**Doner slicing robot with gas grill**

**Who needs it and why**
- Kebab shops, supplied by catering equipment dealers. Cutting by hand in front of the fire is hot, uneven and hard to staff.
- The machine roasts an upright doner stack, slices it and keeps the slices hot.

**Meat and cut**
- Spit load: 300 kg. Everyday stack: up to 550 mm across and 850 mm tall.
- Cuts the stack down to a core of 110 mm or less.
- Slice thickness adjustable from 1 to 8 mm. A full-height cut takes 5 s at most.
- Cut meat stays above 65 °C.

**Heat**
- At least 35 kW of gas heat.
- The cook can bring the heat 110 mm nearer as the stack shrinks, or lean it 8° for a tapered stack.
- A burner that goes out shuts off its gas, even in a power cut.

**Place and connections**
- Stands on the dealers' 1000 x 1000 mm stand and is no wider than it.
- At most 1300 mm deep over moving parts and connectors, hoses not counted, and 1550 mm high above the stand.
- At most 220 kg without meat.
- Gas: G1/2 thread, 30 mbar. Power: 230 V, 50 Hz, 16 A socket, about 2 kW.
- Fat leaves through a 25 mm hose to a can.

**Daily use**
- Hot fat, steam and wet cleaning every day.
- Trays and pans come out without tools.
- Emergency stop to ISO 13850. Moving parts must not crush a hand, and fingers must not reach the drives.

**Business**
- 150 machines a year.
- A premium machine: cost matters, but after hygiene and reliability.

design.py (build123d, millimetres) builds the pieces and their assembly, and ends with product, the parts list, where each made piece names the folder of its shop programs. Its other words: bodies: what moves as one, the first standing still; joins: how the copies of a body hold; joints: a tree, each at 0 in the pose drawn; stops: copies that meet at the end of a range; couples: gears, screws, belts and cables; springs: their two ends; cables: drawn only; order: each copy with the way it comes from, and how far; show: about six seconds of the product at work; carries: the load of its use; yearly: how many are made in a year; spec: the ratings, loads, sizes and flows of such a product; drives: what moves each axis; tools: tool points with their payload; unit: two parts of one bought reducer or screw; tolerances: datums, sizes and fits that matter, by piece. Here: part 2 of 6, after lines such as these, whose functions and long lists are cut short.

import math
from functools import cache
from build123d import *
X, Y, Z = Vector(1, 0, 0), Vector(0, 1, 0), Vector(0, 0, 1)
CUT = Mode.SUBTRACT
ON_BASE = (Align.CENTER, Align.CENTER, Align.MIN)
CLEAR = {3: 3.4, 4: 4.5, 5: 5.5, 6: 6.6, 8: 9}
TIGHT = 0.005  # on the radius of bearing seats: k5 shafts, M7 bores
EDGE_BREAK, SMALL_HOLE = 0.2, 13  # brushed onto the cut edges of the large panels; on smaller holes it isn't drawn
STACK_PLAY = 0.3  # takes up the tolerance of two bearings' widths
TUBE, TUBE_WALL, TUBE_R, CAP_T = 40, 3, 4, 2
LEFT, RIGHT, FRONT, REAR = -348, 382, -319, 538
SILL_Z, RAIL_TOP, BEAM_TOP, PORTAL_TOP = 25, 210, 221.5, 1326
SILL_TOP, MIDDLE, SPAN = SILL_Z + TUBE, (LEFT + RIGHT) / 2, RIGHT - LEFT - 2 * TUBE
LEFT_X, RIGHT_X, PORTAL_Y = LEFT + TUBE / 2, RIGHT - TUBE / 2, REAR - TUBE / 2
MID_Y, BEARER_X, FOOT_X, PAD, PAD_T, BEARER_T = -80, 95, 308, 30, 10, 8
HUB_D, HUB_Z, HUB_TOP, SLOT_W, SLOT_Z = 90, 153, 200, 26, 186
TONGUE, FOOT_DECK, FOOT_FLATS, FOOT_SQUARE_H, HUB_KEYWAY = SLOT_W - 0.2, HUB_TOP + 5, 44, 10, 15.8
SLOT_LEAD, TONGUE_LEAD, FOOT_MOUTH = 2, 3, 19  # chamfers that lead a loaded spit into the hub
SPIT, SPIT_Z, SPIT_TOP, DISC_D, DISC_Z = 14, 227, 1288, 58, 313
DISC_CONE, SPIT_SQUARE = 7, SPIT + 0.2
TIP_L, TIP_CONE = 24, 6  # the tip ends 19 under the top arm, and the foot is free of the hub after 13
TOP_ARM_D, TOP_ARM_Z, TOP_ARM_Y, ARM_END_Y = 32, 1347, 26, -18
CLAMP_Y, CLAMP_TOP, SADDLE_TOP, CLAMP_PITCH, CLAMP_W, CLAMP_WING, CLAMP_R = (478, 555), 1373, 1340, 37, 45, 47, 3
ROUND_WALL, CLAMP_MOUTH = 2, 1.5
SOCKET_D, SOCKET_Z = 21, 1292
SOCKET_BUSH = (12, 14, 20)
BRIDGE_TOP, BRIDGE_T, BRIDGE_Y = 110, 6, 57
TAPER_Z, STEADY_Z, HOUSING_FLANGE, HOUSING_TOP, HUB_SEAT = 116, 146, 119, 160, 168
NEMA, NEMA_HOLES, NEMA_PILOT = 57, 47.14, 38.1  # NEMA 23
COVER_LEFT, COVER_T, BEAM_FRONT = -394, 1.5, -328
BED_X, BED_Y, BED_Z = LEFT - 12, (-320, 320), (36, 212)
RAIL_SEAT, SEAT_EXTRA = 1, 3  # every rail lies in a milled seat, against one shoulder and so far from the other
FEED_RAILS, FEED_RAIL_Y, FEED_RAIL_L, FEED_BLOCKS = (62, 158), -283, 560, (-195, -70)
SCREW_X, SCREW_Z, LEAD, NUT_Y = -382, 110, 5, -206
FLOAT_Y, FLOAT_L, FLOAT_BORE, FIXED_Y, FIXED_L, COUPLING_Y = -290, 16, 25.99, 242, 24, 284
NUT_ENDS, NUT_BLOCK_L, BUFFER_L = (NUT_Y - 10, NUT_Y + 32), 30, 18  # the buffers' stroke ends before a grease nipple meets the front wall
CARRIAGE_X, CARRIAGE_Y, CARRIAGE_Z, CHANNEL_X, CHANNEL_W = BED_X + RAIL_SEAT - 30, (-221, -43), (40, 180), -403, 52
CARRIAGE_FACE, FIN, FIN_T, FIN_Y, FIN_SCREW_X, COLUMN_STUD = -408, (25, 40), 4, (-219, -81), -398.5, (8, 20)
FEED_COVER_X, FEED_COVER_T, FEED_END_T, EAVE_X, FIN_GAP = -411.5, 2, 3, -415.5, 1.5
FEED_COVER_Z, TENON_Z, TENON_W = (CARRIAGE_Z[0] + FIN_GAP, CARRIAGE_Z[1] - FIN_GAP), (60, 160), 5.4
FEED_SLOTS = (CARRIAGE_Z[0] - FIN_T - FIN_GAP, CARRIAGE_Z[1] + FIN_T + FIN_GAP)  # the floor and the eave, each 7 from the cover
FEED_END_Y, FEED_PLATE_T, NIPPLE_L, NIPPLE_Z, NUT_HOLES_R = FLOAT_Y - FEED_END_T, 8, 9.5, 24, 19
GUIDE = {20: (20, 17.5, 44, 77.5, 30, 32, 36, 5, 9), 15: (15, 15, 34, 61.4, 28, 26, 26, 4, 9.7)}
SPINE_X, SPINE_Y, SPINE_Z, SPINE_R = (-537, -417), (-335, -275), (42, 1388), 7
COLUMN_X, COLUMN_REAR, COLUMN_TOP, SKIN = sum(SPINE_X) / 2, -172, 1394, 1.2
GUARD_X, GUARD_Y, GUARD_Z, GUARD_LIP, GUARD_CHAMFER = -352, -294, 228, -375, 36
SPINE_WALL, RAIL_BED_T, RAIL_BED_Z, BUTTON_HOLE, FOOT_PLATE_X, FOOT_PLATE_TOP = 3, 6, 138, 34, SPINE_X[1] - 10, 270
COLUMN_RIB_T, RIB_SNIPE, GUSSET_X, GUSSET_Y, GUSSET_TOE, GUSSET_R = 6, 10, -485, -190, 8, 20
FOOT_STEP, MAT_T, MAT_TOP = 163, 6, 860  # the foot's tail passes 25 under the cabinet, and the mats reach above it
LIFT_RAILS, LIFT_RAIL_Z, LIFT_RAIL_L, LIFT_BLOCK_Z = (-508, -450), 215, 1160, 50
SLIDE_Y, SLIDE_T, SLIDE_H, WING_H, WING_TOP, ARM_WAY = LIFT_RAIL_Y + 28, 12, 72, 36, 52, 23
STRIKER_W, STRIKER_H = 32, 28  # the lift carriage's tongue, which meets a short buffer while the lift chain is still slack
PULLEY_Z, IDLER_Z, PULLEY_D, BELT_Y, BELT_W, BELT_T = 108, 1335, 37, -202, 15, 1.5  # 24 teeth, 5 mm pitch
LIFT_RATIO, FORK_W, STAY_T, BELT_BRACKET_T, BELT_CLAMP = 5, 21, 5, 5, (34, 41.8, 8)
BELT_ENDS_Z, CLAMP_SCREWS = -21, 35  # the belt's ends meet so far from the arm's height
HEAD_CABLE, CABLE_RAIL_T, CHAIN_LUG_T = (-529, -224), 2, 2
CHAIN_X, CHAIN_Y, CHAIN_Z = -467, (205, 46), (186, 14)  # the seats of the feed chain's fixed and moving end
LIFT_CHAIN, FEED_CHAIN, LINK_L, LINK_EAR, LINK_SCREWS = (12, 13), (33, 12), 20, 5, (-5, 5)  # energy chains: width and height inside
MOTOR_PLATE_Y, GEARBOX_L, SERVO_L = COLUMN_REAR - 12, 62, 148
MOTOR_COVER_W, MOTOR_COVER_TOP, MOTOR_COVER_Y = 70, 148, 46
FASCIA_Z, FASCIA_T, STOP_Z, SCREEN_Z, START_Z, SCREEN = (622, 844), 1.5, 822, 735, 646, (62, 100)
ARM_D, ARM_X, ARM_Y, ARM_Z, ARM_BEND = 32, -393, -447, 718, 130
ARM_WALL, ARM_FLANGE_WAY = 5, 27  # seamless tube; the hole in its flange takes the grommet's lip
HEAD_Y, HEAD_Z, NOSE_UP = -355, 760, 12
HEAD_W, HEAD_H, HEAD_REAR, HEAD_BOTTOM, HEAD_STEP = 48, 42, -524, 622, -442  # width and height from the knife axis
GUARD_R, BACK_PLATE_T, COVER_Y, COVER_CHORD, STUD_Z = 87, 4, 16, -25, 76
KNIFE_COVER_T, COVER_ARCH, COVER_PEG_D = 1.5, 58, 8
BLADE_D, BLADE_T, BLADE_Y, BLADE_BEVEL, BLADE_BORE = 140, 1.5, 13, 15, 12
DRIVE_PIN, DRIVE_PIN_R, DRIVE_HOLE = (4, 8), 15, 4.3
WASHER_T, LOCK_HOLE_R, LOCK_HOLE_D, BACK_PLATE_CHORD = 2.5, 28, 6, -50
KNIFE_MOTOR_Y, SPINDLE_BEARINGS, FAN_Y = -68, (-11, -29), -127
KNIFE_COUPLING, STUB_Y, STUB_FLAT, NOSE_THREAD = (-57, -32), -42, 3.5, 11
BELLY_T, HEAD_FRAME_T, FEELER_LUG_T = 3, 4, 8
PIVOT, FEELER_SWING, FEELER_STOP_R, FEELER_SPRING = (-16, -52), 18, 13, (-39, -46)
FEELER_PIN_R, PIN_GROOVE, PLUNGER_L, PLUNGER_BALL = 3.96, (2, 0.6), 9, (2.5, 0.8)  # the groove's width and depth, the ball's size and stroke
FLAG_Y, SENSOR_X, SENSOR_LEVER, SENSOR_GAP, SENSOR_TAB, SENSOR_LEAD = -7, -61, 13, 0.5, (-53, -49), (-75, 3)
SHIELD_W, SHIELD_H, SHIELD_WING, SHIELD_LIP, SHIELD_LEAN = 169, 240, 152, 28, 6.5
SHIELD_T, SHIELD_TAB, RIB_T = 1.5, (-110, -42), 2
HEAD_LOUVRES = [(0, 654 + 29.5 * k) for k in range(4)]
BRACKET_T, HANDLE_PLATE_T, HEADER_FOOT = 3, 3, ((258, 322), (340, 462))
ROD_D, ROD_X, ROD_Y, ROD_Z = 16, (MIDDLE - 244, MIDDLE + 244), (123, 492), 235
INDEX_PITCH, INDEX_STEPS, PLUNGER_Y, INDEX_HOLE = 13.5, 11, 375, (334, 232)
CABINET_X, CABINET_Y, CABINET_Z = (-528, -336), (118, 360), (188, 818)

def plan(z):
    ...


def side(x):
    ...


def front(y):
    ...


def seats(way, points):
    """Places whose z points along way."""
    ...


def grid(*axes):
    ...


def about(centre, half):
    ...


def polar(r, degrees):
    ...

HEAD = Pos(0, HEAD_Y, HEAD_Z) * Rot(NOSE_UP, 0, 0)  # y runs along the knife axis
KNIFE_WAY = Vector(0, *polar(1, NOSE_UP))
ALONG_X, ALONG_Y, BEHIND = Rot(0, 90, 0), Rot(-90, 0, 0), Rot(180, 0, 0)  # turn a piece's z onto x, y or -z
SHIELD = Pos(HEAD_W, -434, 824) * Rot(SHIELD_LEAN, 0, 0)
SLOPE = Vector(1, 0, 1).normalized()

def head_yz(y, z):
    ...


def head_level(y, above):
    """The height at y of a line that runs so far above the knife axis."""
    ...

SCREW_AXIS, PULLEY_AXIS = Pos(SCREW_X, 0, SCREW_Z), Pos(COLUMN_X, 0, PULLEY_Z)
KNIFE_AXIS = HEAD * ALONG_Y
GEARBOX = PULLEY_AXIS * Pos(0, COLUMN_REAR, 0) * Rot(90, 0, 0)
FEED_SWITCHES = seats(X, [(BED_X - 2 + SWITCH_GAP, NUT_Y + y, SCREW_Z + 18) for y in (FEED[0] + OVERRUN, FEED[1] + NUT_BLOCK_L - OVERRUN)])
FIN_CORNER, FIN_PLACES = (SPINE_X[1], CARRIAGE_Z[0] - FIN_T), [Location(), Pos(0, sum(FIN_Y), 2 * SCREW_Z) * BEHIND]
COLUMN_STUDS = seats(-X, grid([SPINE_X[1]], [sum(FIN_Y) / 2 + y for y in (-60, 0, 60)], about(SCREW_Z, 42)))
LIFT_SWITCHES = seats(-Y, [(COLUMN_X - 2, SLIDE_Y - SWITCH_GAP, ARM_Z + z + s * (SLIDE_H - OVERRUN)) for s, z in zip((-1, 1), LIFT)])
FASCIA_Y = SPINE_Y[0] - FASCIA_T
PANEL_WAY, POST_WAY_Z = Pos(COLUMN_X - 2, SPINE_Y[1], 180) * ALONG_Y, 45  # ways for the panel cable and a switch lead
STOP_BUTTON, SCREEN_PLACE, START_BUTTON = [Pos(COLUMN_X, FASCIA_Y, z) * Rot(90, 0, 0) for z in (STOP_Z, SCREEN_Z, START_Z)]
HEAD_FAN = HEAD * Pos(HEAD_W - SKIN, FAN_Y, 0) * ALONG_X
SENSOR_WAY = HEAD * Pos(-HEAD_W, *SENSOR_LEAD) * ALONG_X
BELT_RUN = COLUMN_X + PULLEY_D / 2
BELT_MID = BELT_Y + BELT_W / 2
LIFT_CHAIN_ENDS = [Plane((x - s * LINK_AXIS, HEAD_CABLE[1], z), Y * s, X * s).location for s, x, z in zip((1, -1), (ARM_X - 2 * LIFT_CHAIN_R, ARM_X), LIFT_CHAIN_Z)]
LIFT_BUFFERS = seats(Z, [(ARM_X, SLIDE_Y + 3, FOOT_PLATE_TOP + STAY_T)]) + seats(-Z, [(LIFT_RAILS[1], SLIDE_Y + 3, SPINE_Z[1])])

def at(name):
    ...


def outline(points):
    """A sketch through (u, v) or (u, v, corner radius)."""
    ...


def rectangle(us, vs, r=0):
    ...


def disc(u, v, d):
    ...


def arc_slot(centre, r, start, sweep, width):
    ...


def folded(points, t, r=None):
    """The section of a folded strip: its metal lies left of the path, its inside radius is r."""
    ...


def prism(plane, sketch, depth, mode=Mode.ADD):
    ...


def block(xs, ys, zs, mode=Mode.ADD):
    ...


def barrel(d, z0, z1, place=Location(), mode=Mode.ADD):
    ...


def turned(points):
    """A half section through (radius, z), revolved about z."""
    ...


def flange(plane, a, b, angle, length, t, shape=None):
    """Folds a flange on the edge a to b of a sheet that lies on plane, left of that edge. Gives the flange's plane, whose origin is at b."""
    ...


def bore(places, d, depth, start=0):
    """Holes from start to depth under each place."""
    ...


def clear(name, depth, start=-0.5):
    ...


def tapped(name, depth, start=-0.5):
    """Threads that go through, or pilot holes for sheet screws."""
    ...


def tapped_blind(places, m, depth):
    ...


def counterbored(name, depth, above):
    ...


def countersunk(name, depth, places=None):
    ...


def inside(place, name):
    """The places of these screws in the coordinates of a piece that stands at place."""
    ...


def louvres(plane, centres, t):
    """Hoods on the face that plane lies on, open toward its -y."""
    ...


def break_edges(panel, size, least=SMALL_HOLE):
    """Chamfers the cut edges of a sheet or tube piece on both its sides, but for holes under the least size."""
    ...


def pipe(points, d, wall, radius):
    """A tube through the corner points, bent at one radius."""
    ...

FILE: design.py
def make_spit_bridge():
    with BuildPart() as bridge:
        leg = BEARER_X + BRIDGE_T / 2
        prism(front(BRIDGE_Y), folded([(leg, SILL_TOP), (leg, BRIDGE_TOP), (-leg, BRIDGE_TOP), (-leg, SILL_TOP)], BRIDGE_T, 9), 2 * BRIDGE_Y)
        barrel(48, SILL_TOP, BRIDGE_TOP, mode=CUT)
        countersunk("Reducer screw", BRIDGE_T)
        tapped("Spit housing screw", 16)
    return bridge.part


# ---------------------------------------------------------------- spit

def make_spit_housing():
    """One bore takes the 32006 and the 6006 bearing."""
    with BuildPart() as housing:
        turned([(22, BRIDGE_TOP), (52, BRIDGE_TOP), (52, HOUSING_FLANGE), (35, HOUSING_FLANGE), (35, HOUSING_TOP), (28, HOUSING_TOP),
                (27.5 - TIGHT, HOUSING_TOP - 0.5), (27.5 - TIGHT, TAPER_Z), (22, TAPER_Z)])
        clear("Spit housing screw", 10)
        tapped_blind(at("Seal cap screw"), 3, 14)
    return housing.part


def make_seal_cap():
    with BuildPart() as cap:
        top = HUB_SEAT - 1
        spigot = STEADY_Z + 13 + STACK_PLAY
        turned([(23, spigot), (27.45, spigot), (27.45, HOUSING_TOP), (35, HOUSING_TOP), (35, top), (16, top), (16, top - 1.5),
                (20, top - 1.5), (20, HOUSING_TOP), (23, HOUSING_TOP)])
        countersunk("Seal cap screw", 8)
    return cap.part


def key_outline(width, floor, zs):
    """A round-ended DIN 6885 key, or its seat, open toward +y."""
    with BuildSketch(front(floor)) as slot:
        with Locations((0, sum(zs) / 2)):
            SlotOverall(zs[1] - zs[0], width, rotation=90)
    return slot.sketch


SPIT_KEYS = {"Reducer key": (6, 6, 5.5, (45, 85)), "Hub key": (8, 7, 8.5, (HUB_SEAT + 1, SLOT_Z - 1))}  # width, height, floor, ends
PULLEY_KEY, SERVO_KEY = (5, 5, -9, (14, 30)), (5, 5, -9, (6, 26))


def make_spit_shaft():
    with BuildPart() as shaft:
        seat = 15 + TIGHT
        turned([(0, 30), (8.5, 30), (8.99, 30.5), (8.99, BRIDGE_TOP), (14.5, BRIDGE_TOP), (seat, BRIDGE_TOP + 0.5), (seat, TAPER_Z + 17), (18, TAPER_Z + 17), (18, STEADY_Z),
                (seat, STEADY_Z), (seat, HUB_SEAT - 0.5), (14.5, HUB_SEAT), (12.48, HUB_SEAT), (12.48, SLOT_Z - 0.5), (12, SLOT_Z), (7.95, SLOT_Z), (7.95, 194), (4.45, 199), (0, 199)])
        for width, _, floor, ends in SPIT_KEYS.values():
            extrude(key_outline(width, floor, ends), amount=10, dir=Y, mode=CUT)
    return shaft.part


def make_hub():
    with BuildPart() as hub:
        r = HUB_D / 2
        turned([(41, HUB_Z), (r - 1, HUB_Z), (r, HUB_Z + 1), (r, HUB_TOP - 1), (r - 1, HUB_TOP), (12.5, HUB_TOP), (12.5, HUB_SEAT + 0.4), (12.9, HUB_SEAT), (41, HUB_SEAT)])
        half = [(SLOT_W / 2, SLOT_Z), (SLOT_W / 2, HUB_TOP - SLOT_LEAD), (SLOT_W / 2 + SLOT_LEAD, HUB_TOP)]
        prism(front(HUB_D), outline(half + [(-x, z) for x, z in half[::-1]]), 2 * HUB_D, CUT)
        block((-4, 4), (0, HUB_KEYWAY), (HUB_SEAT, HUB_TOP), CUT)
    return hub.part


def foot_square():
    with BuildSketch() as square:
        Rectangle(FOOT_FLATS, FOOT_FLATS)
        chamfer(square.vertices(), 2)
    return square.sketch


def make_spit_foot():
    """Its tongue drops into the hub's slot, its bore onto the coned end of the shaft; they find each other from 5 aside."""
    with BuildPart() as foot:
        r, deck, low = HUB_D / 2, FOOT_DECK, SLOT_Z + 1
        turned([(FOOT_MOUTH / 2, low), (41, low), (41, HUB_TOP), (r, HUB_TOP), (r, deck - 1), (r - 1, deck), (21, deck), (21, SPIT_Z - 1), (20, SPIT_Z),
                (0, SPIT_Z), (0, HUB_TOP), (8, HUB_TOP), (8, low + FOOT_MOUTH / 2 - 8)])
        prism(plan(deck), foot_square(), FOOT_SQUARE_H)
        cheek = [(TONGUE / 2 - TONGUE_LEAD, low), (HUB_D, low), (HUB_D, HUB_TOP), (TONGUE / 2, HUB_TOP), (TONGUE / 2, low + TONGUE_LEAD)]
        for corners in (cheek, [(-x, z) for x, z in cheek[::-1]]):
            prism(front(HUB_D), outline(corners), 2 * HUB_D, CUT)
    return foot.part


def make_spit_bar():
    with BuildPart() as bar:
        Box(SPIT, SPIT, SPIT_TOP - SPIT_Z, align=ON_BASE)
    return bar.part


def make_spit_disc():
    with BuildPart() as plate:
        turned([(0, -DISC_CONE), (13, -DISC_CONE), (DISC_D / 2, 0), (DISC_D / 2, 3), (0, 3)])
        Box(SPIT_SQUARE, SPIT_SQUARE, 3 * DISC_CONE, mode=CUT)
    return plate.part


def make_spit_tip():
    with BuildPart() as tip:
        turned([(0, 0), (5.9, 0), (5.9, TIP_L - TIP_CONE), (2, TIP_L), (0, TIP_L)])
    return tip.part


def make_top_clamp():
    with BuildPart() as clamp:
        half, wing = CLAMP_W / 2, CLAMP_WING
        prism(front(CLAMP_Y[1]), outline([(-wing, PORTAL_TOP), (wing, PORTAL_TOP), (wing, SADDLE_TOP, 2), (half, SADDLE_TOP), (half, CLAMP_TOP, 8),
                                          (-half, CLAMP_TOP, 8), (-half, SADDLE_TOP), (-wing, SADDLE_TOP, 2)]), CLAMP_Y[1] - CLAMP_Y[0])
        block(about(0, wing), (CLAMP_Y[0], REAR - TUBE), (PORTAL_TOP - 26, PORTAL_TOP))
        prism(plan(PORTAL_TOP - 26), rectangle(about(0, wing), CLAMP_Y, CLAMP_R), CLAMP_TOP, Mode.INTERSECT)
        prism(side(-wing), rectangle(CLAMP_Y, (0, CLAMP_TOP), 2), 2 * wing, Mode.INTERSECT)
        barrel(TOP_ARM_D + 0.1, *CLAMP_Y, Pos(0, 0, TOP_ARM_Z) * ALONG_Y, CUT)
        chamfer(clamp.faces().sort_by(Axis.Y)[0].inner_wires().edges(), CLAMP_MOUTH)
        clear("Top clamp screw", 15)
        tapped("Top arm screw", 16)
    return clamp.part


def make_top_arm():
    with BuildPart() as arm:
        Cylinder(TOP_ARM_D / 2, CLAMP_Y[1] - TOP_ARM_Y, align=ON_BASE)
        Cylinder(TOP_ARM_D / 2 - ROUND_WALL, CLAMP_Y[1] - TOP_ARM_Y, align=ON_BASE, mode=CUT)
    return arm.part


def make_top_arm_cap():
    with BuildPart() as cap:
        Cylinder(TOP_ARM_D / 2 - ROUND_WALL - 0.1, CAP_T, align=ON_BASE)
    return cap.part


def make_top_arm_end():
    with BuildPart() as end:
        r = TOP_ARM_D / 2
        turned([(0, ARM_END_Y), (r - 1, ARM_END_Y), (r, ARM_END_Y + 1), (r, TOP_ARM_Y), (r - 2.15, TOP_ARM_Y), (r - 2.15, TOP_ARM_Y + 9), (r - 3, TOP_ARM_Y + 10), (0, TOP_ARM_Y + 10)])
        barrel(SOCKET_D, -r, r, ALONG_Y, CUT)
    return end.part


def make_spit_socket():
    """Hangs by its collar in the top arm, and is drawn out by hand to change the spit."""
    with BuildPart() as socket:
        r, collar = SOCKET_D / 2 - 0.05, TOP_ARM_Z + TOP_ARM_D / 2 - SOCKET_Z
        turned([(7.5, 0), (r - 0.5, 0), (r, 0.5), (r, collar), (16, collar), (16, collar + 9), (15, collar + 10), (r, collar + 10), (r, collar + 18),
                (r - 0.5, collar + 18.5), (6.25, collar + 18.5), (6.25, SOCKET_BUSH[2]), (6.98, SOCKET_BUSH[2]), (6.98, 0.5)])
    return socket.part


# ---------------------------------------------------------------- feed axis

def feed_rail_seat(z):
    return (z - GUIDE[20][0] / 2, z + GUIDE[20][0] / 2 + SEAT_EXTRA)


def make_feed_bed():
    with BuildPart() as bed:
        (y0, y1), (z0, z1) = BED_Y, BED_Z
        prism(side(BED_X), outline([(y0, z0 + 9), (y0 + 30, z0), (y1, z0), (y1, z1), (y0, z1)]), LEFT - BED_X)
        for z in FEED_RAILS:
            block((BED_X, BED_X + RAIL_SEAT), BED_Y, feed_rail_seat(z), CUT)
        counterbored("Bed screw", 6, 7)
        tapped("Feed rail screw", 22)
        tapped("Fixed block screw", 55)
        tapped("Floating block screw", 51)
        tapped("Feed end screw", 16)
        tapped_blind(at("Feed plate screw"), 5, 18)
        bore(FEED_SWITCHES, 8, 0, -13)
    return bed.part


def make_feed_carriage():
    with BuildPart() as carriage:
        block((CARRIAGE_FACE, CARRIAGE_X), CARRIAGE_Y, CARRIAGE_Z)
        block((CHANNEL_X, CARRIAGE_X), CARRIAGE_Y, about(SCREW_Z, CHANNEL_W / 2), CUT)
        counterbored("Feed block screw", 11, 9)
        countersunk("Nut block screw", 6)
        tapped_blind(at("Fin screw"), 5, 17.5)
    return carriage.part


@cache
def make_feed_fin():
    """Two lengths of angle reach over and under the feed cover, and carry the column on welded studs."""
    with BuildPart() as fin:
        (x, z), (w, h) = FIN_CORNER, FIN
        prism(front(FIN_Y[1]), outline([(x, z), (x + w, z), (x + w, z + FIN_T), (x + FIN_T, z + FIN_T), (x + FIN_T, z + h), (x, z + h)]), FIN_Y[1] - FIN_Y[0])
        countersunk("Fin screw", FIN_T)
    return fin.part


def make_nut_block():
    with BuildPart() as nut_block:
        block((CHANNEL_X, BED_X - 2), (NUT_Y, NUT_Y + NUT_BLOCK_L), about(SCREW_Z, 25))
        barrel(28.1, NUT_Y, NUT_Y + NUT_BLOCK_L, SCREW_AXIS * ALONG_Y, CUT)
        tapped_blind(at("Ball nut screw"), 5, 22)
        tapped_blind(at("Nut block screw"), 5, 17.5)
    return nut_block.part


def make_fixed_block():
    """The bearings stand proud, so that the cover clamps them."""
    with BuildPart() as fixed:
        end = FIXED_Y + FIXED_L
        block((BED_X - 42, BED_X), (FIXED_Y, end - STACK_PLAY), about(SCREW_Z, 25))
        barrel(22, FIXED_Y, end, SCREW_AXIS * ALONG_Y, CUT)
        barrel(28, end - 16, end, SCREW_AXIS * ALONG_Y, CUT)
        clear("Fixed block screw", 43)
        tapped_blind(at("Bearing cover screw"), 4, 12)
    return fixed.part


def make_bearing_cover():
    with BuildPart() as cover:
        prism(front(FIXED_Y + FIXED_L), rectangle(about(SCREW_X, 20), about(SCREW_Z, 20), 3), -3)
        barrel(23, FIXED_Y, FIXED_Y + 30, SCREW_AXIS * ALONG_Y, CUT)
        clear("Bearing cover screw", 4)
    return cover.part


@cache
def make_floating_block():
    """Takes the screw's front bearing; a second one, turned round and empty, is the rear stop."""
    with BuildPart() as floating:
        block((BED_X - 38, BED_X), (FLOAT_Y, FLOAT_Y + FLOAT_L), about(SCREW_Z, 24))
        barrel(FLOAT_BORE, FLOAT_Y, FLOAT_Y + 13, SCREW_AXIS * ALONG_Y, CUT)
        barrel(18, FLOAT_Y, FLOAT_Y + FLOAT_L, SCREW_AXIS * ALONG_Y, CUT)
        clear("Floating block screw", 39)
    return floating.part


def make_feed_motor_plate():
    """It is the rear wall of the feed's housing too."""
    with BuildPart() as plate:
        (low, top), eave, step, rear = BED_Z, CARRIAGE_Z[1] + FIN_T, COVER_LEFT + 3, BED_Y[1] + FEED_PLATE_T
        prism(front(rear), outline([(SPINE_X[1], low), (LEFT, low), (LEFT, top), (step, top), (step, eave, 8), (SPINE_X[1], eave)]), FEED_PLATE_T)
        barrel(NEMA_PILOT + 0.04, BED_Y[1], rear, SCREW_AXIS * ALONG_Y, CUT)
        bore(seats(Y, grid([FEED_COVER_X + FEED_COVER_T / 2], [rear], TENON_Z)), 6, FEED_PLATE_T)
        clear("Feed plate screw", 9)
        tapped("Feed motor screw", 14)
    return plate.part


def make_feed_end():
    """The front wall of the feed's housing."""
    with BuildPart() as end:
        t, face, x1, low, eave, step = FEED_END_T, front(FLOAT_Y), BED_X - 2 * FEED_END_T, SILL_Z + 2, CARRIAGE_Z[1] + FIN_T, COVER_LEFT + 3
        x0, top = FEED_COVER_X + 2 * FEED_COVER_T, BEAM_TOP - 1.5
        prism(face, outline([(x0, low, 2), (x1, low), (x1, top), (step, top), (step, eave), (x0, eave)]), t)
        flange(face, (x1, BED_Z[0] + 24), (x1, top), 90, 22, t)
        clear("Feed end screw", 4)
        tapped("Feed cover screw", 6)
    return end.part


def make_feed_floor(edge_break=EDGE_BREAK):
    """Shuts the feed's housing from below; water runs off its free edge."""
    with BuildPart() as floor:
        prism(plan(FEED_SLOTS[0]), rectangle((FEED_COVER_X, LEFT), (FLOAT_Y, BED_Y[1] + FEED_PLATE_T)), -2)
        break_edges(floor, edge_break)
    return floor.part


def make_beam_cover(edge_break=EDGE_BREAK):
    """Its left wall ends in an eave over the feed cover's upper slot."""
    with BuildPart() as cover:
        t, y0, y1, x0, x1 = COVER_T, BEAM_FRONT + COVER_T, REAR - TUBE - 2, COVER_LEFT + 2 * COVER_T, LEFT + TUBE - COVER_T
        top, drop = plan(BEAM_TOP), BEAM_TOP - FEED_SLOTS[1] - 3 * t
        prism(top, rectangle((x0, x1), (y0, y1)), t)
        wall = flange(top, (x0, y1), (x0, y0), -90, drop, t)
        flange(wall, (BED_Y[1] - y0, drop), (FEED_END_Y - y0, drop), 90, COVER_LEFT - t - EAVE_X, t)
        flange(top, (x1, y0), (x1, CABINET_Y[0] - 2), -90, 70, t)
        clear("Beam cover screw", 2)
        clear("Cabinet screw", 5)
        break_edges(cover, edge_break)
    return cover.part


def make_beam_front():
    with BuildPart() as plate:
        x1, top = LEFT + TUBE + COVER_T, BEAM_TOP + COVER_T
        prism(front(BEAM_FRONT), outline([(COVER_LEFT, 60, 2), (x1, 60, 2), (x1, top, 3), (COVER_LEFT, top, 3)]), -COVER_T)
    return plate.part


def make_feed_cover(edge_break=EDGE_BREAK):
    """Stands between the carriage and its fins, and leaves two slots of 7, too narrow for a finger, beyond the rails.
    With its two screws out it slides off to the front, past the column, and lays rails, screw and grease nipples open."""
    with BuildPart() as cover:
        t, face, y0, y1, (z0, z1) = FEED_COVER_T, side(FEED_COVER_X), FEED_END_Y + FEED_COVER_T, BED_Y[1] - 1, FEED_COVER_Z
        prism(face, rectangle((y0, y1), FEED_COVER_Z), t)
        for low, high in [about(z, TENON_W / 2) for z in TENON_Z]:  # pointed tenons, for the holes in the motor plate
            prism(face, outline([(y1, low), (y1 + 7, low), (y1 + 11, low + 2), (y1 + 11, high - 2), (y1 + 7, high), (y1, high)]), t)
        flange(face, (y0, z1), (y0, z0), 90, 12, t)
        clear("Feed cover screw", 3)
        break_edges(cover, edge_break)
    return cover.part


# ---------------------------------------------------------------- column and lift axis

def make_spine(edge_break=EDGE_BREAK):
    """The column's front and flanks, folded in one piece; the rail bed closes it to a box."""
    with BuildPart() as spine:
        (x0, x1), (y0, y1) = SPINE_X, SPINE_Y
        prism(plan(SPINE_Z[0]), folded([(x0, y1), (x0, y0), (x1, y0), (x1, y1)], SPINE_WALL, SPINE_R - SPINE_WALL), SPINE_Z[1] - SPINE_Z[0])
        prism(front(y0), rectangle(about(COLUMN_X, SCREEN[0] / 2 + 5), about(SCREEN_Z, SCREEN[1] / 2 + 5), 6), -SPINE_WALL, CUT)
        bore([STOP_BUTTON, START_BUTTON], BUTTON_HOLE, 7)
        tapped("Shell screw", 6)
        tapped("Fascia screw", 6)
        break_edges(spine, edge_break)
    return spine.part


def lift_rail_seat(x):
    return rectangle((x - GUIDE[15][0] / 2, x + GUIDE[15][0] / 2 + SEAT_EXTRA), (LIFT_RAIL_Z - 10, LIFT_RAIL_Z + LIFT_RAIL_L + 10), 6)


def make_rail_bed():
    """The rails' seats and holes are cut in one set-up, after the column is welded."""
    with BuildPart() as bed:
        prism(front(SPINE_Y[1]), rectangle((SPINE_X[0] + SPINE_WALL, SPINE_X[1] - SPINE_WALL), (RAIL_BED_Z, SPINE_Z[1])), RAIL_BED_T)
        for x in LIFT_RAILS:
            prism(front(SPINE_Y[1]), lift_rail_seat(x), RAIL_SEAT, CUT)
        tapped("Lift rail screw", 17)
        bore(LIFT_SWITCHES, 8, 0, -34)
        bore([PANEL_WAY], 16, RAIL_BED_T)
    return bed.part


def make_column_foot(edge_break=EDGE_BREAK):
    with BuildPart() as foot:
        y0, y1 = SPINE_Y[1], FIN_Y[1] + 3
        prism(side(FOOT_PLATE_X), outline([(y0, SPINE_Z[0]), (y1, SPINE_Z[0], 5), (y1, FOOT_STEP, 5), (COLUMN_REAR, FOOT_STEP, 5),
                                           (COLUMN_REAR, FOOT_PLATE_TOP), (y0, FOOT_PLATE_TOP)]), SPINE_X[1] - FOOT_PLATE_X)
        bore(COLUMN_STUDS, COLUMN_STUD[0] + 2, 0, -11)  # wide, for the welds' collars and to set the column plumb
        countersunk("Lift plate screw", 11)
        break_edges(foot, edge_break)
    return foot.part


def make_column_rib():
    """Two close the spine below the rail bed, and brace it against the foot. Their cut corners clear the bends, and drain the column."""
    with BuildPart() as rib:
        x0, x1, y0, y1, c = SPINE_X[0] + SPINE_WALL, SPINE_X[1] - SPINE_WALL, SPINE_Y[0] + SPINE_WALL, SPINE_Y[1], RIB_SNIPE
        web = [(x0, y1), (x0, y0 + c), (x0 + c, y0), (x1 - c, y0), (x1, y0 + c), (x1, y1 - c), (FOOT_PLATE_X, y1 - c + x1 - FOOT_PLATE_X, COLUMN_RIB_T / 2)]
        gusset = [(FOOT_PLATE_X, GUSSET_Y), (FOOT_PLATE_X - GUSSET_TOE, GUSSET_Y), (GUSSET_X, y1, GUSSET_R)]
        prism(plan(0), outline(web + gusset), COLUMN_RIB_T)
    return rib.part


def column_top(margin):
    """The outline of the column's top, so far inside its skin."""
    x1, y1 = GUARD_X - margin, COLUMN_REAR + 2 * SKIN - margin - (SKIN if margin else 0)
    return outline([(SPINE_X[0], SPINE_Y[0], SPINE_R), (SPINE_X[1], SPINE_Y[0], SPINE_R), (SPINE_X[1], GUARD_Y + margin), (x1, GUARD_Y + margin, 2),
                    (x1, y1 - GUARD_CHAMFER), (x1 - GUARD_CHAMFER, y1), (SPINE_X[0], y1, 2)])


def make_head_plate():
    with BuildPart() as plate:
        prism(plan(SPINE_Z[1]), column_top(SKIN + 0.3), COLUMN_TOP - SPINE_Z[1])
        tapped("Cap screw", 10)
        tapped("Cap sunk screw", 10)
        countersunk("Tension screw", 7)
        bore(LIFT_BUFFERS[1:], 6, 7)
    return plate.part


def make_column_cap():
    with BuildPart() as cap:
        prism(plan(COLUMN_TOP), column_top(0), 3)
        clear("Cap screw", 4)
        countersunk("Cap sunk screw", 4)
    return cap.part


def make_guard_stay():
    with BuildPart() as stay:
        x, top = GUARD_X - SKIN, FOOT_PLATE_TOP + STAY_T
        prism(front(SLIDE_Y + 17), folded([(x, top - 30), (x, top), (FOOT_PLATE_X, top)], STAY_T, 6.5), 42)
        tapped("Stay screw", 8)
        bore(LIFT_BUFFERS[:1], 5, STAY_T)
    return stay.part


def make_slot_baffle():
    """Keeps fat that comes through the slot off the rails."""
    with BuildPart() as baffle:
        x, y, low = SPINE_X[1], SPINE_Y[1], FOOT_PLATE_TOP + STAY_T + 2
        prism(plan(low), folded([(x - 14, y), (x, y), (x, SLIDE_Y - 10)], SKIN), SPINE_Z[1] - low - 2)
    return baffle.part


def make_lift_motor_plate():
    with BuildPart() as plate:
        block((SPINE_X[0] + 4, FOOT_PLATE_X), (MOTOR_PLATE_Y, COLUMN_REAR), about(PULLEY_Z, 40))
        barrel(40, 0, 4, GEARBOX, CUT)
        barrel(22, 0, 12, GEARBOX, CUT)
        counterbored("Gearbox screw", 7, 6)
        tapped("Shell foot screw", 14)
        tapped_blind(at("Lift plate screw"), 6, 22)
    return plate.part


def make_lift_carriage():
    with BuildPart() as plate:
        x0, x1, x2 = LIFT_RAILS[0] - 20, LIFT_RAILS[1] + 20, ARM_X + 29
        low, high = about(ARM_Z, SLIDE_H)
        striker = [(x1, high + STRIKER_H, 3), (x1 - STRIKER_W, high + STRIKER_H, 3), (x1 - STRIKER_W, high, 8)]
        prism(front(SLIDE_Y), outline([(x0, low, 3), (x1, low, 3), (x1, ARM_Z - WING_H, 8), (x2, ARM_Z - WING_H, 3), (x2, ARM_Z + WING_TOP, 3),
                                       (x1, ARM_Z + WING_TOP, 8), *striker, (x0, high, 3)]), -SLIDE_T)
        counterbored("Lift block screw", 8, 5)
        counterbored("Arm screw", 6, 7)
        tapped("Belt bracket screw", 18)
        tapped("Chain lug screw", 15)
        bore(seats(Y, [(ARM_X, SLIDE_Y + SLIDE_T, ARM_Z)]), ARM_WAY, SLIDE_T)
    return plate.part

def make_belt_bracket():
    with BuildPart() as bracket:
        x, y = BELT_RUN + BELT_T, SLIDE_Y + SLIDE_T
        prism(plan(ARM_Z + BELT_ENDS_Z - 47), folded([(x, BELT_MID + 20), (x, y), (x + 28, y)], BELT_BRACKET_T, 6.5), 94)
        clear("Belt bracket screw", 6)
        tapped("Belt clamp screw", 16)
    return bracket.part


def make_cable_rail():
    """The head cable is tied to it up to the middle of the stroke, where its flange carries the foot of the lift chain. It is stitch welded on once the rails' seats are milled."""
    with BuildPart() as rail:
        t, (x, y, z) = CABLE_RAIL_T, LIFT_CHAIN_ENDS[0].position
        face, edge, reach = side(SPINE_X[0] + 1), y + 10, x - SPINE_X[0] - 1 - 4 * t
        prism(face, rectangle((SPINE_Y[1], edge), (200, z + 15)), t)
        arm = flange(face, (edge, z - 15), (edge, z + 15), 90, reach, t)
        flange(arm, (30, reach), (0, reach), 90, 18, t)
        for height in range(220, 800, 130):  # slots for ties
            prism(face, rectangle(about(HEAD_CABLE[1] - 7, 1.5), about(height, 4), 1), t, CUT)
        tapped("Lift chain screw", 8)
    return rail.part


def make_chain_lug():
    """Holds the lift chain's moving end square to the carriage."""
    with BuildPart() as lug:
        (x, y, z), back = LIFT_CHAIN_ENDS[1].position, SLIDE_Y + SLIDE_T
        prism(plan(z - LINK_L / 2), folded([(x, y + 9), (x, back), (x + 17, back)], CHAIN_LUG_T), LINK_L)
        tapped("Lift chain screw", 8)
        clear("Chain lug screw", 3)
    return lug.part


def make_cable_tray(edge_break=EDGE_BREAK):
    """The trough of the feed chain's lower run; it travels with the column."""
    with BuildPart() as tray:
        t, left, y0, y1 = 2, CHAIN_X - 30, COLUMN_REAR + 7, 270
        low, top = CHAIN_Z[1] - t, SPINE_Z[0] + 12
        prism(front(y1), folded([(left, top), (left, low), (FOOT_PLATE_X, low), (FOOT_PLATE_X, top)], t), y1 - y0)
        bore(seats(Z, grid([CHAIN_X], (-100, 130, 230), [CHAIN_Z[1]])), 8, t)  # drains
        tapped("Feed chain screw", 8)
        break_edges(tray, edge_break)
    return tray.part


def make_idler_yoke():
    with BuildPart() as yoke:
        block(about(COLUMN_X, 12), about(BELT_MID, 17.5), (IDLER_Z - 12, IDLER_Z + 42))
        block(about(COLUMN_X, 12), about(BELT_MID, FORK_W / 2), (IDLER_Z - 12, IDLER_Z + 26), CUT)
        barrel(10, -20, 20, Pos(COLUMN_X, BELT_MID, IDLER_Z) * ALONG_Y, CUT)
        tapped("Tension screw", 34)
        tapped("Idler set screw", 8, -2)
    return yoke.part


def make_column_shell(edge_break=EDGE_BREAK):
    with BuildPart() as shell:
        x, y = SPINE_X[0] - SKIN, COLUMN_REAR + SKIN
        prism(plan(SPINE_Z[0]), folded([(SPINE_X[1], y), (x, y), (x, SPINE_Y[1] - 28)], SKIN), COLUMN_TOP - SPINE_Z[0])
        block(about(COLUMN_X, MOTOR_COVER_W / 2 - SKIN), (COLUMN_REAR, y), (SPINE_Z[0], MOTOR_COVER_TOP - SKIN), CUT)
        block((FOOT_PLATE_X - 1, SPINE_X[1]), (COLUMN_REAR, y), (SPINE_Z[0], FOOT_STEP + 6), CUT)
        bore(at("Shell screw"), 4.2, 2)  # wide, for the tolerance over the column's height
        clear("Shell foot screw", 2)
        tapped("Slot cover screw", 3)
        break_edges(shell, edge_break)
    return shell.part


def make_lift_motor_cover(edge_break=EDGE_BREAK):
    with BuildPart() as cover:
        (x0, x1), y0, y1 = about(COLUMN_X, MOTOR_COVER_W / 2 - 2 * SKIN), COLUMN_REAR + SKIN, MOTOR_COVER_Y - 2 * SKIN
        top = plan(MOTOR_COVER_TOP - SKIN)
        prism(top, rectangle((x0, x1), (y0, y1)), SKIN)
        for a, b in (((x1, y0), (x1, y1)), ((x1, y1), (x0, y1)), ((x0, y1), (x0, y0))):
            flange(top, a, b, -90, 58, SKIN)
        break_edges(cover, edge_break)
    return cover.part


def make_slot_cover(edge_break=EDGE_BREAK):
    with BuildPart() as cover:
        y = COLUMN_REAR + 2 * SKIN
        prism(plan(GUARD_Z), folded([(GUARD_LIP, GUARD_Y), (GUARD_X, GUARD_Y), (GUARD_X, y - GUARD_CHAMFER), (GUARD_X - GUARD_CHAMFER, y), (SPINE_X[1] - 22, y)], SKIN), COLUMN_TOP - GUARD_Z)
        clear("Slot cover screw", 2)
        clear("Stay screw", 2)
        break_edges(cover, edge_break)
    return cover.part


def make_fascia(edge_break=EDGE_BREAK):
    with BuildPart() as fascia:
        x0, x1, y = SPINE_X[0] - FASCIA_T, SPINE_X[1] + FASCIA_T, SPINE_Y[0] + 27
        prism(plan(FASCIA_Z[0]), folded([(x0, y), (x0, FASCIA_Y), (x1, FASCIA_Y), (x1, y)], FASCIA_T, SPINE_R - 1), FASCIA_Z[1] - FASCIA_Z[0])
        prism(front(FASCIA_Y), rectangle(about(COLUMN_X, SCREEN[0] / 2 - 1), about(SCREEN_Z, SCREEN[1] / 2 - 1)), -2, CUT)
        bore([STOP_BUTTON], 22.3, 2)  # IEC 60947-5-1 panel hole
        bore([START_BUTTON], 19.2, 2)
        clear("Fascia screw", 2)
        break_edges(fascia, edge_break)
    return fascia.part


# ---------------------------------------------------------------- arm and knife head

ARM_PATH = [(ARM_X, SLIDE_Y - 8, ARM_Z), (ARM_X, ARM_Y, ARM_Z), (-HEAD_W, ARM_Y, ARM_Z)]


def make_arm():
    with BuildPart() as arm:
        pipe(ARM_PATH, ARM_D, ARM_WALL, ARM_BEND)
    return arm.part


def make_arm_flange():
    with BuildPart() as plate:
        prism(front(SLIDE_Y), rectangle(about(ARM_X, 28), about(ARM_Z, 33), 4), 8)
        bore(seats(Y, [(ARM_X, SLIDE_Y, ARM_Z)]), ARM_FLANGE_WAY, 8)
        tapped("Arm screw", 14)
    return plate.part


def head_profile(skin=0, belly=0):
    """The head's side outline, so far inside its hood and its belly."""
    rear, step = HEAD_REAR + skin, HEAD_STEP - belly
    return [head_yz(-BACK_PLATE_T, HEAD_H - skin), (rear, head_level(rear, HEAD_H - skin), 2.4), (rear, HEAD_BOTTOM + belly), (step, HEAD_BOTTOM + belly, 2 * BELLY_T),
            (step, head_level(step, belly - HEAD_H), BELLY_T + belly), head_yz(-BACK_PLATE_T, belly - HEAD_H)]


def make_head_side():
    with BuildPart() as plate:
        prism(side(-HEAD_W), outline(head_profile()), 3)
        bore(seats(-X, [ARM_PATH[2]]), 20, 3)
        bore([SENSOR_WAY], 7, 0, -3)
        tapped("Terminal screw", 7)
    return plate.part


def make_head_hood(edge_break=EDGE_BREAK):
    with BuildPart() as hood:
        prism(side(3 - HEAD_W), folded([p[:2] for p in head_profile()[:3]], SKIN), 2 * HEAD_W - 3 - SKIN)
        louvres(front(HEAD_REAR), HEAD_LOUVRES, SKIN)
        clear("Hood screw", 2)
        break_edges(hood, edge_break)
    return hood.part


@cache
def make_hood_lug():
    with BuildPart() as lug:
        prism(plan(-SKIN), rectangle((-6, 6), (-6, 8)), -3)
        barrel(3, -5, 0, mode=CUT)
    return lug.part


def make_head_belly():
    with BuildPart() as belly:
        prism(side(3 - HEAD_W), folded([(HEAD_REAR + SKIN, HEAD_BOTTOM)] + [p[:2] for p in head_profile()[3:]], BELLY_T), 2 * HEAD_W - 3 - SKIN)
        tapped("Deflector screw", 5)
    return belly.part


def make_head_frame():
    with BuildPart() as frame:
        face = side(HEAD_W - SKIN)
        prism(face, outline(head_profile(SKIN, BELLY_T)), -HEAD_FRAME_T)
        prism(Plane(HEAD_FAN), rectangle((-30.5, 30.5), (-30.5, 30.5), 3), -HEAD_FRAME_T, CUT)
        prism(face, rectangle((HEAD_REAR + 17, HEAD_STEP - 18), (HEAD_BOTTOM + 14, 684), 5), -HEAD_FRAME_T, CUT)
        tapped("Head cover screw", 6)
        tapped("Shield screw", 8)
    return frame.part


def make_head_cover(edge_break=EDGE_BREAK):
    with BuildPart() as cover:
        prism(side(HEAD_W), outline(head_profile()), -SKIN)
        for r, start in grid((17, 22, 27), (55, 145, 235, 325)):
            prism(Plane(HEAD_FAN), arc_slot((0, 0), r, start, 70, 3), SKIN, CUT)
        bore([HEAD_FAN * Pos(u, v, SKIN) for u, v in grid((-20, 20), (-20, 20))], 2.8, SKIN)  # for a 50 fan
        for name in ("Head fan screw", "Head cover screw", "Shield screw"):
            clear(name, 3)
        break_edges(cover, edge_break)
    return cover.part


def make_back_plate():
    with BuildPart() as plate:
        prism(front(0), disc(0, 0, 2 * (GUARD_R - SKIN - 0.3)), BACK_PLATE_T)
        block(about(0, GUARD_R), (-BACK_PLATE_T, 0), (-GUARD_R, BACK_PLATE_CHORD), CUT)
        bore(seats(Y, [(0, 0, 0)]), 77, BACK_PLATE_T)
        bore(seats(Y, [(0, 0, STUD_Z)]), CLEAR[5], BACK_PLATE_T)
        bore(inside(HEAD, "Spindle screw"), 4, 10)
    return plate.part


def make_slice_guide():
    """Takes the slice off the back of the blade and turns it down behind the feeler's shoe."""
    with BuildPart() as guide:
        z, tip, half = BACK_PLATE_CHORD, BLADE_Y - 0.8, HEAD_W - FEELER_LUG_T - 2
        prism(side(-half), folded([(tip, z + 5 - tip), (5, z), (-3, z), (-17, z - 14)], 1.5), 2 * half)
    return guide.part


def make_spindle_housing():
    """Two 6002 bearings go in from the motor's side, the lip seal from the blade's. A pin through the blade into the hole in its face locks the spindle."""
    with BuildPart() as housing:
        rear, groove, seat = KNIFE_MOTOR_Y, SPINDLE_BEARINGS[1], 16 - TIGHT
        turned([(12, 5), (48.5, 5), (49, 4.5), (49, 0), (38.3, 0), (38.3, rear + 0.5), (37.8, rear), (NEMA_PILOT / 2 + 0.02, rear), (NEMA_PILOT / 2 + 0.02, groove - 4),
                (16.5, groove - 4), (seat, groove - 3.5), (seat, groove - 1.3), (16.85, groove - 1.3), (16.85, groove), (seat, groove), (seat, -2), (12, -2)])
        countersunk("Spindle screw", 5, inside(KNIFE_AXIS, "Spindle screw"))
        tapped_blind(inside(KNIFE_AXIS, "Knife motor screw"), 4, 14)
        bore([p * Pos(0, 0, 32) for p in inside(KNIFE_AXIS, "Spindle set screw")], 6, 30)
        bore([Pos(0, -LOCK_HOLE_R, 5)], LOCK_HOLE_D, 10)
        with Locations((0, -LOCK_HOLE_R, -5)):  # the drill's point
            Cone(LOCK_HOLE_D / 2, 0, 0.3 * LOCK_HOLE_D, rotation=(180, 0, 0), align=ON_BASE, mode=CUT)
    return housing.part


def make_spindle():
    with BuildPart() as spindle:
        (ahead, behind), nose, seat = SPINDLE_BEARINGS, BLADE_Y + BLADE_T - 0.2, 7.5 + TIGHT
        tight, pilot = BLADE_BORE / 2 + 0.02, BLADE_BORE / 2 - 0.01
        turned([(0, STUB_Y), (3.49, STUB_Y), (3.99, STUB_Y + 0.5), (3.99, behind - 1), (7, behind - 1), (seat, behind - 0.5), (seat, behind + 9), (9.5, behind + 9), (9.5, ahead), (seat, ahead),
                (seat, 5.5), (7, 6), (tight, 6), (tight, BLADE_Y - 0.6), (pilot, BLADE_Y - 0.2), (pilot, nose - 0.2), (pilot - 0.2, nose), (3.5, nose), (0, nose - 3.5)])
        block((-5, 5), (-5, -STUB_FLAT), (STUB_Y, KNIFE_COUPLING[1]), CUT)
        tapped_blind([Pos(0, 0, nose)], 5, NOSE_THREAD)
    return spindle.part


def make_blade_hub():
    """Pressed onto the spindle; its two pins drive the blade."""
    with BuildPart() as hub:
        r = BLADE_BORE / 2
        turned([(r, 6.3), (r + 0.3, 6), (21.5, 6), (22, 6.5), (22, BLADE_Y), (r, BLADE_Y)])
        bore([Pos(u, 0, BLADE_Y) for u in about(0, DRIVE_PIN_R)], DRIVE_PIN[0], BLADE_Y)
    return hub.part


def blade_holes(top, depth):
    bore([Pos(u, 0, top) for u in about(0, DRIVE_PIN_R)], DRIVE_HOLE, depth)
    bore([Pos(0, v, top) for v in about(0, LOCK_HOLE_R)], LOCK_HOLE_D, depth)


def make_blade():
    """Flat toward the meat and bevelled behind, to a sharp edge. Both faces, the bore and the bevel are ground after hardening."""
    with BuildPart() as blade:
        r = BLADE_D / 2
        turned([(BLADE_BORE / 2, 0), (r - BLADE_T / math.tan(math.radians(BLADE_BEVEL)), 0), (r, BLADE_T), (BLADE_BORE / 2, BLADE_T)])
        blade_holes(BLADE_T, BLADE_T)
    return blade.part


def make_blade_washer():
    with BuildPart() as washer:
        turned([(3.3, 0), (11, 0), (11, 0.5), (6.5, WASHER_T), (5.65, WASHER_T), (3.3, WASHER_T - 2.35)])
    return washer.part


def make_knife_cover():
    """A horseshoe over the edge: nothing of it stands between the blade's middle and the meat. A stud and two pegs hold it off the back plate."""
    with BuildPart() as cover:
        face, t = front(COVER_Y), KNIFE_COVER_T
        prism(face, disc(0, 0, 2 * GUARD_R), -t)
        prism(face, disc(0, 0, 2 * COVER_ARCH), -t, CUT)
        prism(face, rectangle(about(0, COVER_ARCH), (-GUARD_R, 0)), -t, CUT)
        prism(face, rectangle(about(0, GUARD_R), (-GUARD_R, COVER_CHORD)), -t, CUT)
    return cover.part


@cache
def make_cover_peg():
    with BuildPart() as peg:
        Cylinder(COVER_PEG_D / 2, COVER_Y, align=ON_BASE)
    return peg.part


RIM_W, RIM_SLOT_W, RIM_SLOT_Y = 28, 20, (-10, -5)
RIM_SWEEP = 180 - 2 * math.degrees(math.asin(COVER_CHORD / GUARD_R))


def make_knife_rim(edge_break=EDGE_BREAK):
    with BuildPart() as rim:
        revolve(Rot(0, RIM_SWEEP / 2 - 90, 0) * rectangle((GUARD_R - SKIN, GUARD_R), (COVER_Y - RIM_W, COVER_Y)), Axis((0, 0, 0), -Y), RIM_SWEEP)
        block(about(0, RIM_SLOT_W / 2), RIM_SLOT_Y, (0, GUARD_R), CUT)
        break_edges(rim, edge_break)
    return rim.part


def make_cover_stud():
    with BuildPart() as stud:
        turned([(0, 0), (4, 0), (4, COVER_Y), (1.9, COVER_Y), (1.9, COVER_Y + 2), (2.5, COVER_Y + 2.6), (2.5, COVER_Y + 29.4), (1.9, COVER_Y + 30), (0, COVER_Y + 30)])
    return stud.part


def make_cover_nut():
    with BuildPart() as nut:
        turned([(2.5, 0), (8.5, 0), (9, 0.5), (9, 7.5), (8.5, 8), (2.5, 8)])
    return nut.part


DEFLECTOR_Y, DEFLECTOR_W, DEFLECTOR_Z, DEFLECTOR_WING = -428, 50, 596, 68


def make_deflector():
    """Keeps the slices off the head's lower box."""
    with BuildPart() as deflector:
        t, face = 1.5, front(DEFLECTOR_Y)
        top = head_level(DEFLECTOR_Y, -HEAD_H - t) - t * math.tan(math.radians(45 - NOSE_UP / 2))
        prism(face, rectangle(about(0, DEFLECTOR_W), (DEFLECTOR_Z, top)), t)
        h, w = top - DEFLECTOR_Z, DEFLECTOR_WING
        flange(face, (DEFLECTOR_W, DEFLECTOR_Z), (DEFLECTOR_W, top), 57, w, t, [(0, 0), (h, 0), (h, w, 3), (0, w, 8)])
        flange(face, (-DEFLECTOR_W, top), (-DEFLECTOR_W, DEFLECTOR_Z), 57, w, t, [(0, 0), (h, 0), (h, w, 8), (0, w, 3)])
        flange(face, (HEAD_W - 8, top), (8 - HEAD_W, top), NOSE_UP - 90, 21, t)
        clear("Deflector screw", 2)
    return deflector.part


def make_splash_shield(edge_break=EDGE_BREAK):
    with BuildPart() as shield:
        t, face = SHIELD_T, front(SHIELD_T)
        x0, x1, slant = 2 * t, SHIELD_W - 2 * t, SHIELD_LIP * math.sqrt(0.5) - 0.8
        prism(face, rectangle((x0, x1), (-SHIELD_H, 0)), t)
        flange(face, (x0, SHIELD_TAB[1]), (x0, SHIELD_TAB[0]), -90, 42, t)
        flange(face, (x1, 0), (x0, 0), -45, SHIELD_LIP, t, [(0, 0), (x1 - x0, 0), (x1 - x0 - slant, SHIELD_LIP), (6, SHIELD_LIP, 10)])
        wing = flange(face, (x1, -SHIELD_H), (x1, 0), -90, SHIELD_WING, t, [(0, 0), (SHIELD_H, 0), (SHIELD_H, SHIELD_WING - 10, 3), (0, SHIELD_WING)])
        flange(wing, (0, SHIELD_WING), (0, 0), -45, SHIELD_LIP, t, [(0, 0), (SHIELD_WING, 0), (SHIELD_WING - 6, SHIELD_LIP, 10), (slant, SHIELD_LIP)])
        bore(inside(SHIELD, "Shield screw"), CLEAR[4], 2)
        break_edges(shield, edge_break)
    return shield.part


@cache
def make_shield_rib():
    """Braces the shield and its wing from the meat's side."""
    with BuildPart() as rib:
        t, far = SHIELD_T, SHIELD_W - SHIELD_T
        prism(plan(0), outline([(t, 44), (t, t, 2), (far, t, 2), (far, 120), (far - 6, 120, 2), (far - 20, 22, 20), (50, 22, 20), (10, 44, 4)]), RIB_T)
    return rib.part


def spring_peg(d):
    with BuildPart() as peg:
        Cylinder(d / 2, 3, align=ON_BASE)
    return peg.part


def make_spring_peg():
    return spring_peg(7.8)


def make_feeler_peg():
    """The spring's end coil grips it, so that the spring goes to the wash with the feeler."""
    return spring_peg(8.48)


@cache
def make_feeler_lug():
    """Two are welded under the head, and reamed in line for the feeler's pin."""
    with BuildPart() as lug:
        (y, z), t = PIVOT, FEELER_LUG_T
        prism(side(0), outline([(y - 19, -HEAD_H), (y - 19, z - 9, 4), (y + 10, z - 9, 4), (y + 10, -HEAD_H)]), t)
        barrel(8, 0, t, Pos(0, y, z) * ALONG_X, CUT)
        barrel(4, 0, t, Pos(0, y - FEELER_STOP_R, z) * ALONG_X, CUT)
        barrel(4, z - 9, z, Pos(t / 2, y), CUT)
    return lug.part


def make_sensor_tab():
    """Its notch clears the feeler's left arm."""
    with BuildPart() as tab:
        z, t = PIVOT[1] + SENSOR_LEVER, SENSOR_TAB[1] - SENSOR_TAB[0]
        prism(front(SENSOR_TAB[1]), outline([(-HEAD_W, z + 1), (-HEAD_W, z + 22), (SENSOR_X - 11, z + 10, 6), (SENSOR_X - 11, z - 11, 6), (-HEAD_W - 4, z - 11, 2), (-HEAD_W - 4, z + 1, 1.5)]), t)
        bore(seats(Y, [(SENSOR_X, SENSOR_TAB[1], z)]), 12, t)  # M12 x 1
    return tab.part


def make_feeler():
    """The shoe stands 2.4 before the blade's edge, rides on the meat behind its ski and gives way by the slice's thickness, up to 10.
    The flag on the left arm then draws 4.4 away from the sensor. At rest its shoulders lie under the back plate, and the stop pins stand in notches that
    are open upward: with its pin drawn it drops out, to be washed. The origin is the pivot."""
    with BuildPart() as feeler:
        t, half, shoe_y, low, high = 2, HEAD_W + 0.5, 36, -54, -34

        def turn(y, z, *r):
            return (y * KNIFE_WAY.Y - z * KNIFE_WAY.Z, y * KNIFE_WAY.Z + z * KNIFE_WAY.Y, *r)

        prism(plan(low), folded([(half + t, shoe_y - 6), (half + t, shoe_y), (-half - t, shoe_y), (-half - t, shoe_y - 6)], t), high - low)
        flange(front(shoe_y), (-44, low), (44, low), 30, 14, t)
        shoulder, notch = BACK_PLATE_CHORD - PIVOT[1], polar(FEELER_STOP_R, 180 + FEELER_SWING)
        arm = [(shoe_y - 6, low), (shoe_y - 6, high), (shoe_y - 14, high), turn(-PIVOT[0], shoulder), turn(8, shoulder, 1)]
        heel, edge, flag = (shoe_y - 16, low), FLAG_Y + 2 * t, (SENSOR_LEVER - 6, SENSOR_LEVER + 6.5)
        prism(side(half), outline([*arm, turn(8, 9, 6), turn(-20, 9, 6), turn(-20, -12), heel]), t)
        left = side(-half - t)
        prism(left, outline([*arm, turn(8, 6), turn(4, flag[1], 3), turn(edge, flag[1]), turn(edge, 5.5), turn(-20, 5.5), turn(-40, -2), turn(-40, -8), turn(-18, -8), turn(-18, -12), heel]), t)
        flange(left, turn(-40, -8), turn(-21, -8), 90, 16, t)
        flange(left, turn(edge, flag[1]), turn(edge, flag[0]), -90, 16, t)
        barrel(8, -half - t, half + t, ALONG_X, CUT)
        prism(left, Rot(0, 0, NOSE_UP) * rectangle((-FEELER_STOP_R - 2.5, notch[0] + 2.5), (notch[1] - 2, 14), 2), 2 * (half + t), CUT)
    return feeler.part


FEELER_GRIP, PIN_GROOVES = 2 * HEAD_W + 5, [HEAD_W + 2.5 + x for x in about(0, HEAD_W - FEELER_LUG_T / 2)]


def make_feeler_pin():
    """Drawn by its knob, without a tool; the ball of a plunger in each lug clicks into a groove."""
    with BuildPart() as pin:
        r, tip, (width, depth) = FEELER_PIN_R, FEELER_GRIP + 3, PIN_GROOVE
        grooves = [p for z in PIN_GROOVES for low, high in [about(z, width / 2)] for p in ((r, low), (r - depth, low), (r - depth, high), (r, high))]
        turned([(0, -30), (8.5, -30), (9, -29.5), (9, -24), (6, -21), (6, 0), (r, 0), *grooves, (r, tip - 2), (r - 0.5, tip), (0, tip)])
    return pin.part


FEELER_SPRING_SIZE = {"wire": 0.8, "outer": 10, "active_coils": 6, "free_length": 28, "fitted_length": 20}


def coil(size):
    with BuildPart() as spring:
        Cylinder(size["outer"] / 2, size["fitted_length"], align=ON_BASE)
        Cylinder(size["outer"] / 2 - size["wire"], size["fitted_length"], align=ON_BASE, mode=CUT)
    return spring.part


def make_feeler_spring():
    return coil(FEELER_SPRING_SIZE)


# ---------------------------------------------------------------- burner slide and tilt

BRACKET_TOP = 246


def make_right_bracket(edge_break=EDGE_BREAK):
    with BuildPart() as bracket:
        line, under = sum(INDEX_HOLE) - BRACKET_T * math.sqrt(2), BRACKET_TOP - BRACKET_T
        prism(front(ROD_Y[1]), folded([(296, under), (line - under, under), (line - RAIL_TOP, RAIL_TOP), (RIGHT_X + 10, RAIL_TOP)], BRACKET_T), ROD_Y[1] - ROD_Y[0])
        prism(front(409), outline([(line - 216, 212), (line - 206, 222), (RIGHT, 222), (RIGHT, 200), (line - 216, 200)]), 178, CUT)
        bore(seats(SLOPE, [(INDEX_HOLE[0], PLUNGER_Y - INDEX_PITCH * k, INDEX_HOLE[1]) for k in range(18)]), 7.5, 4)
        clear("Right bracket screw", 4)
        break_edges(bracket, edge_break, least=0)
    return bracket.part


def make_left_bracket():
    with BuildPart() as bracket:
        x = LEFT + TUBE
        prism(front(ROD_Y[1]), folded([(x + 52, BRACKET_TOP), (x + 32, BRACKET_TOP), (x, BRACKET_TOP - 32), (x, 187)], BRACKET_T), ROD_Y[1] - ROD_Y[0])
        prism(front(230), outline([(x, 187), (x + 12, 187), (x + 12, BRACKET_TOP - 32), (x, BRACKET_TOP - 20)]), 60, CUT)
        clear("Left bracket screw", 4)
    return bracket.part
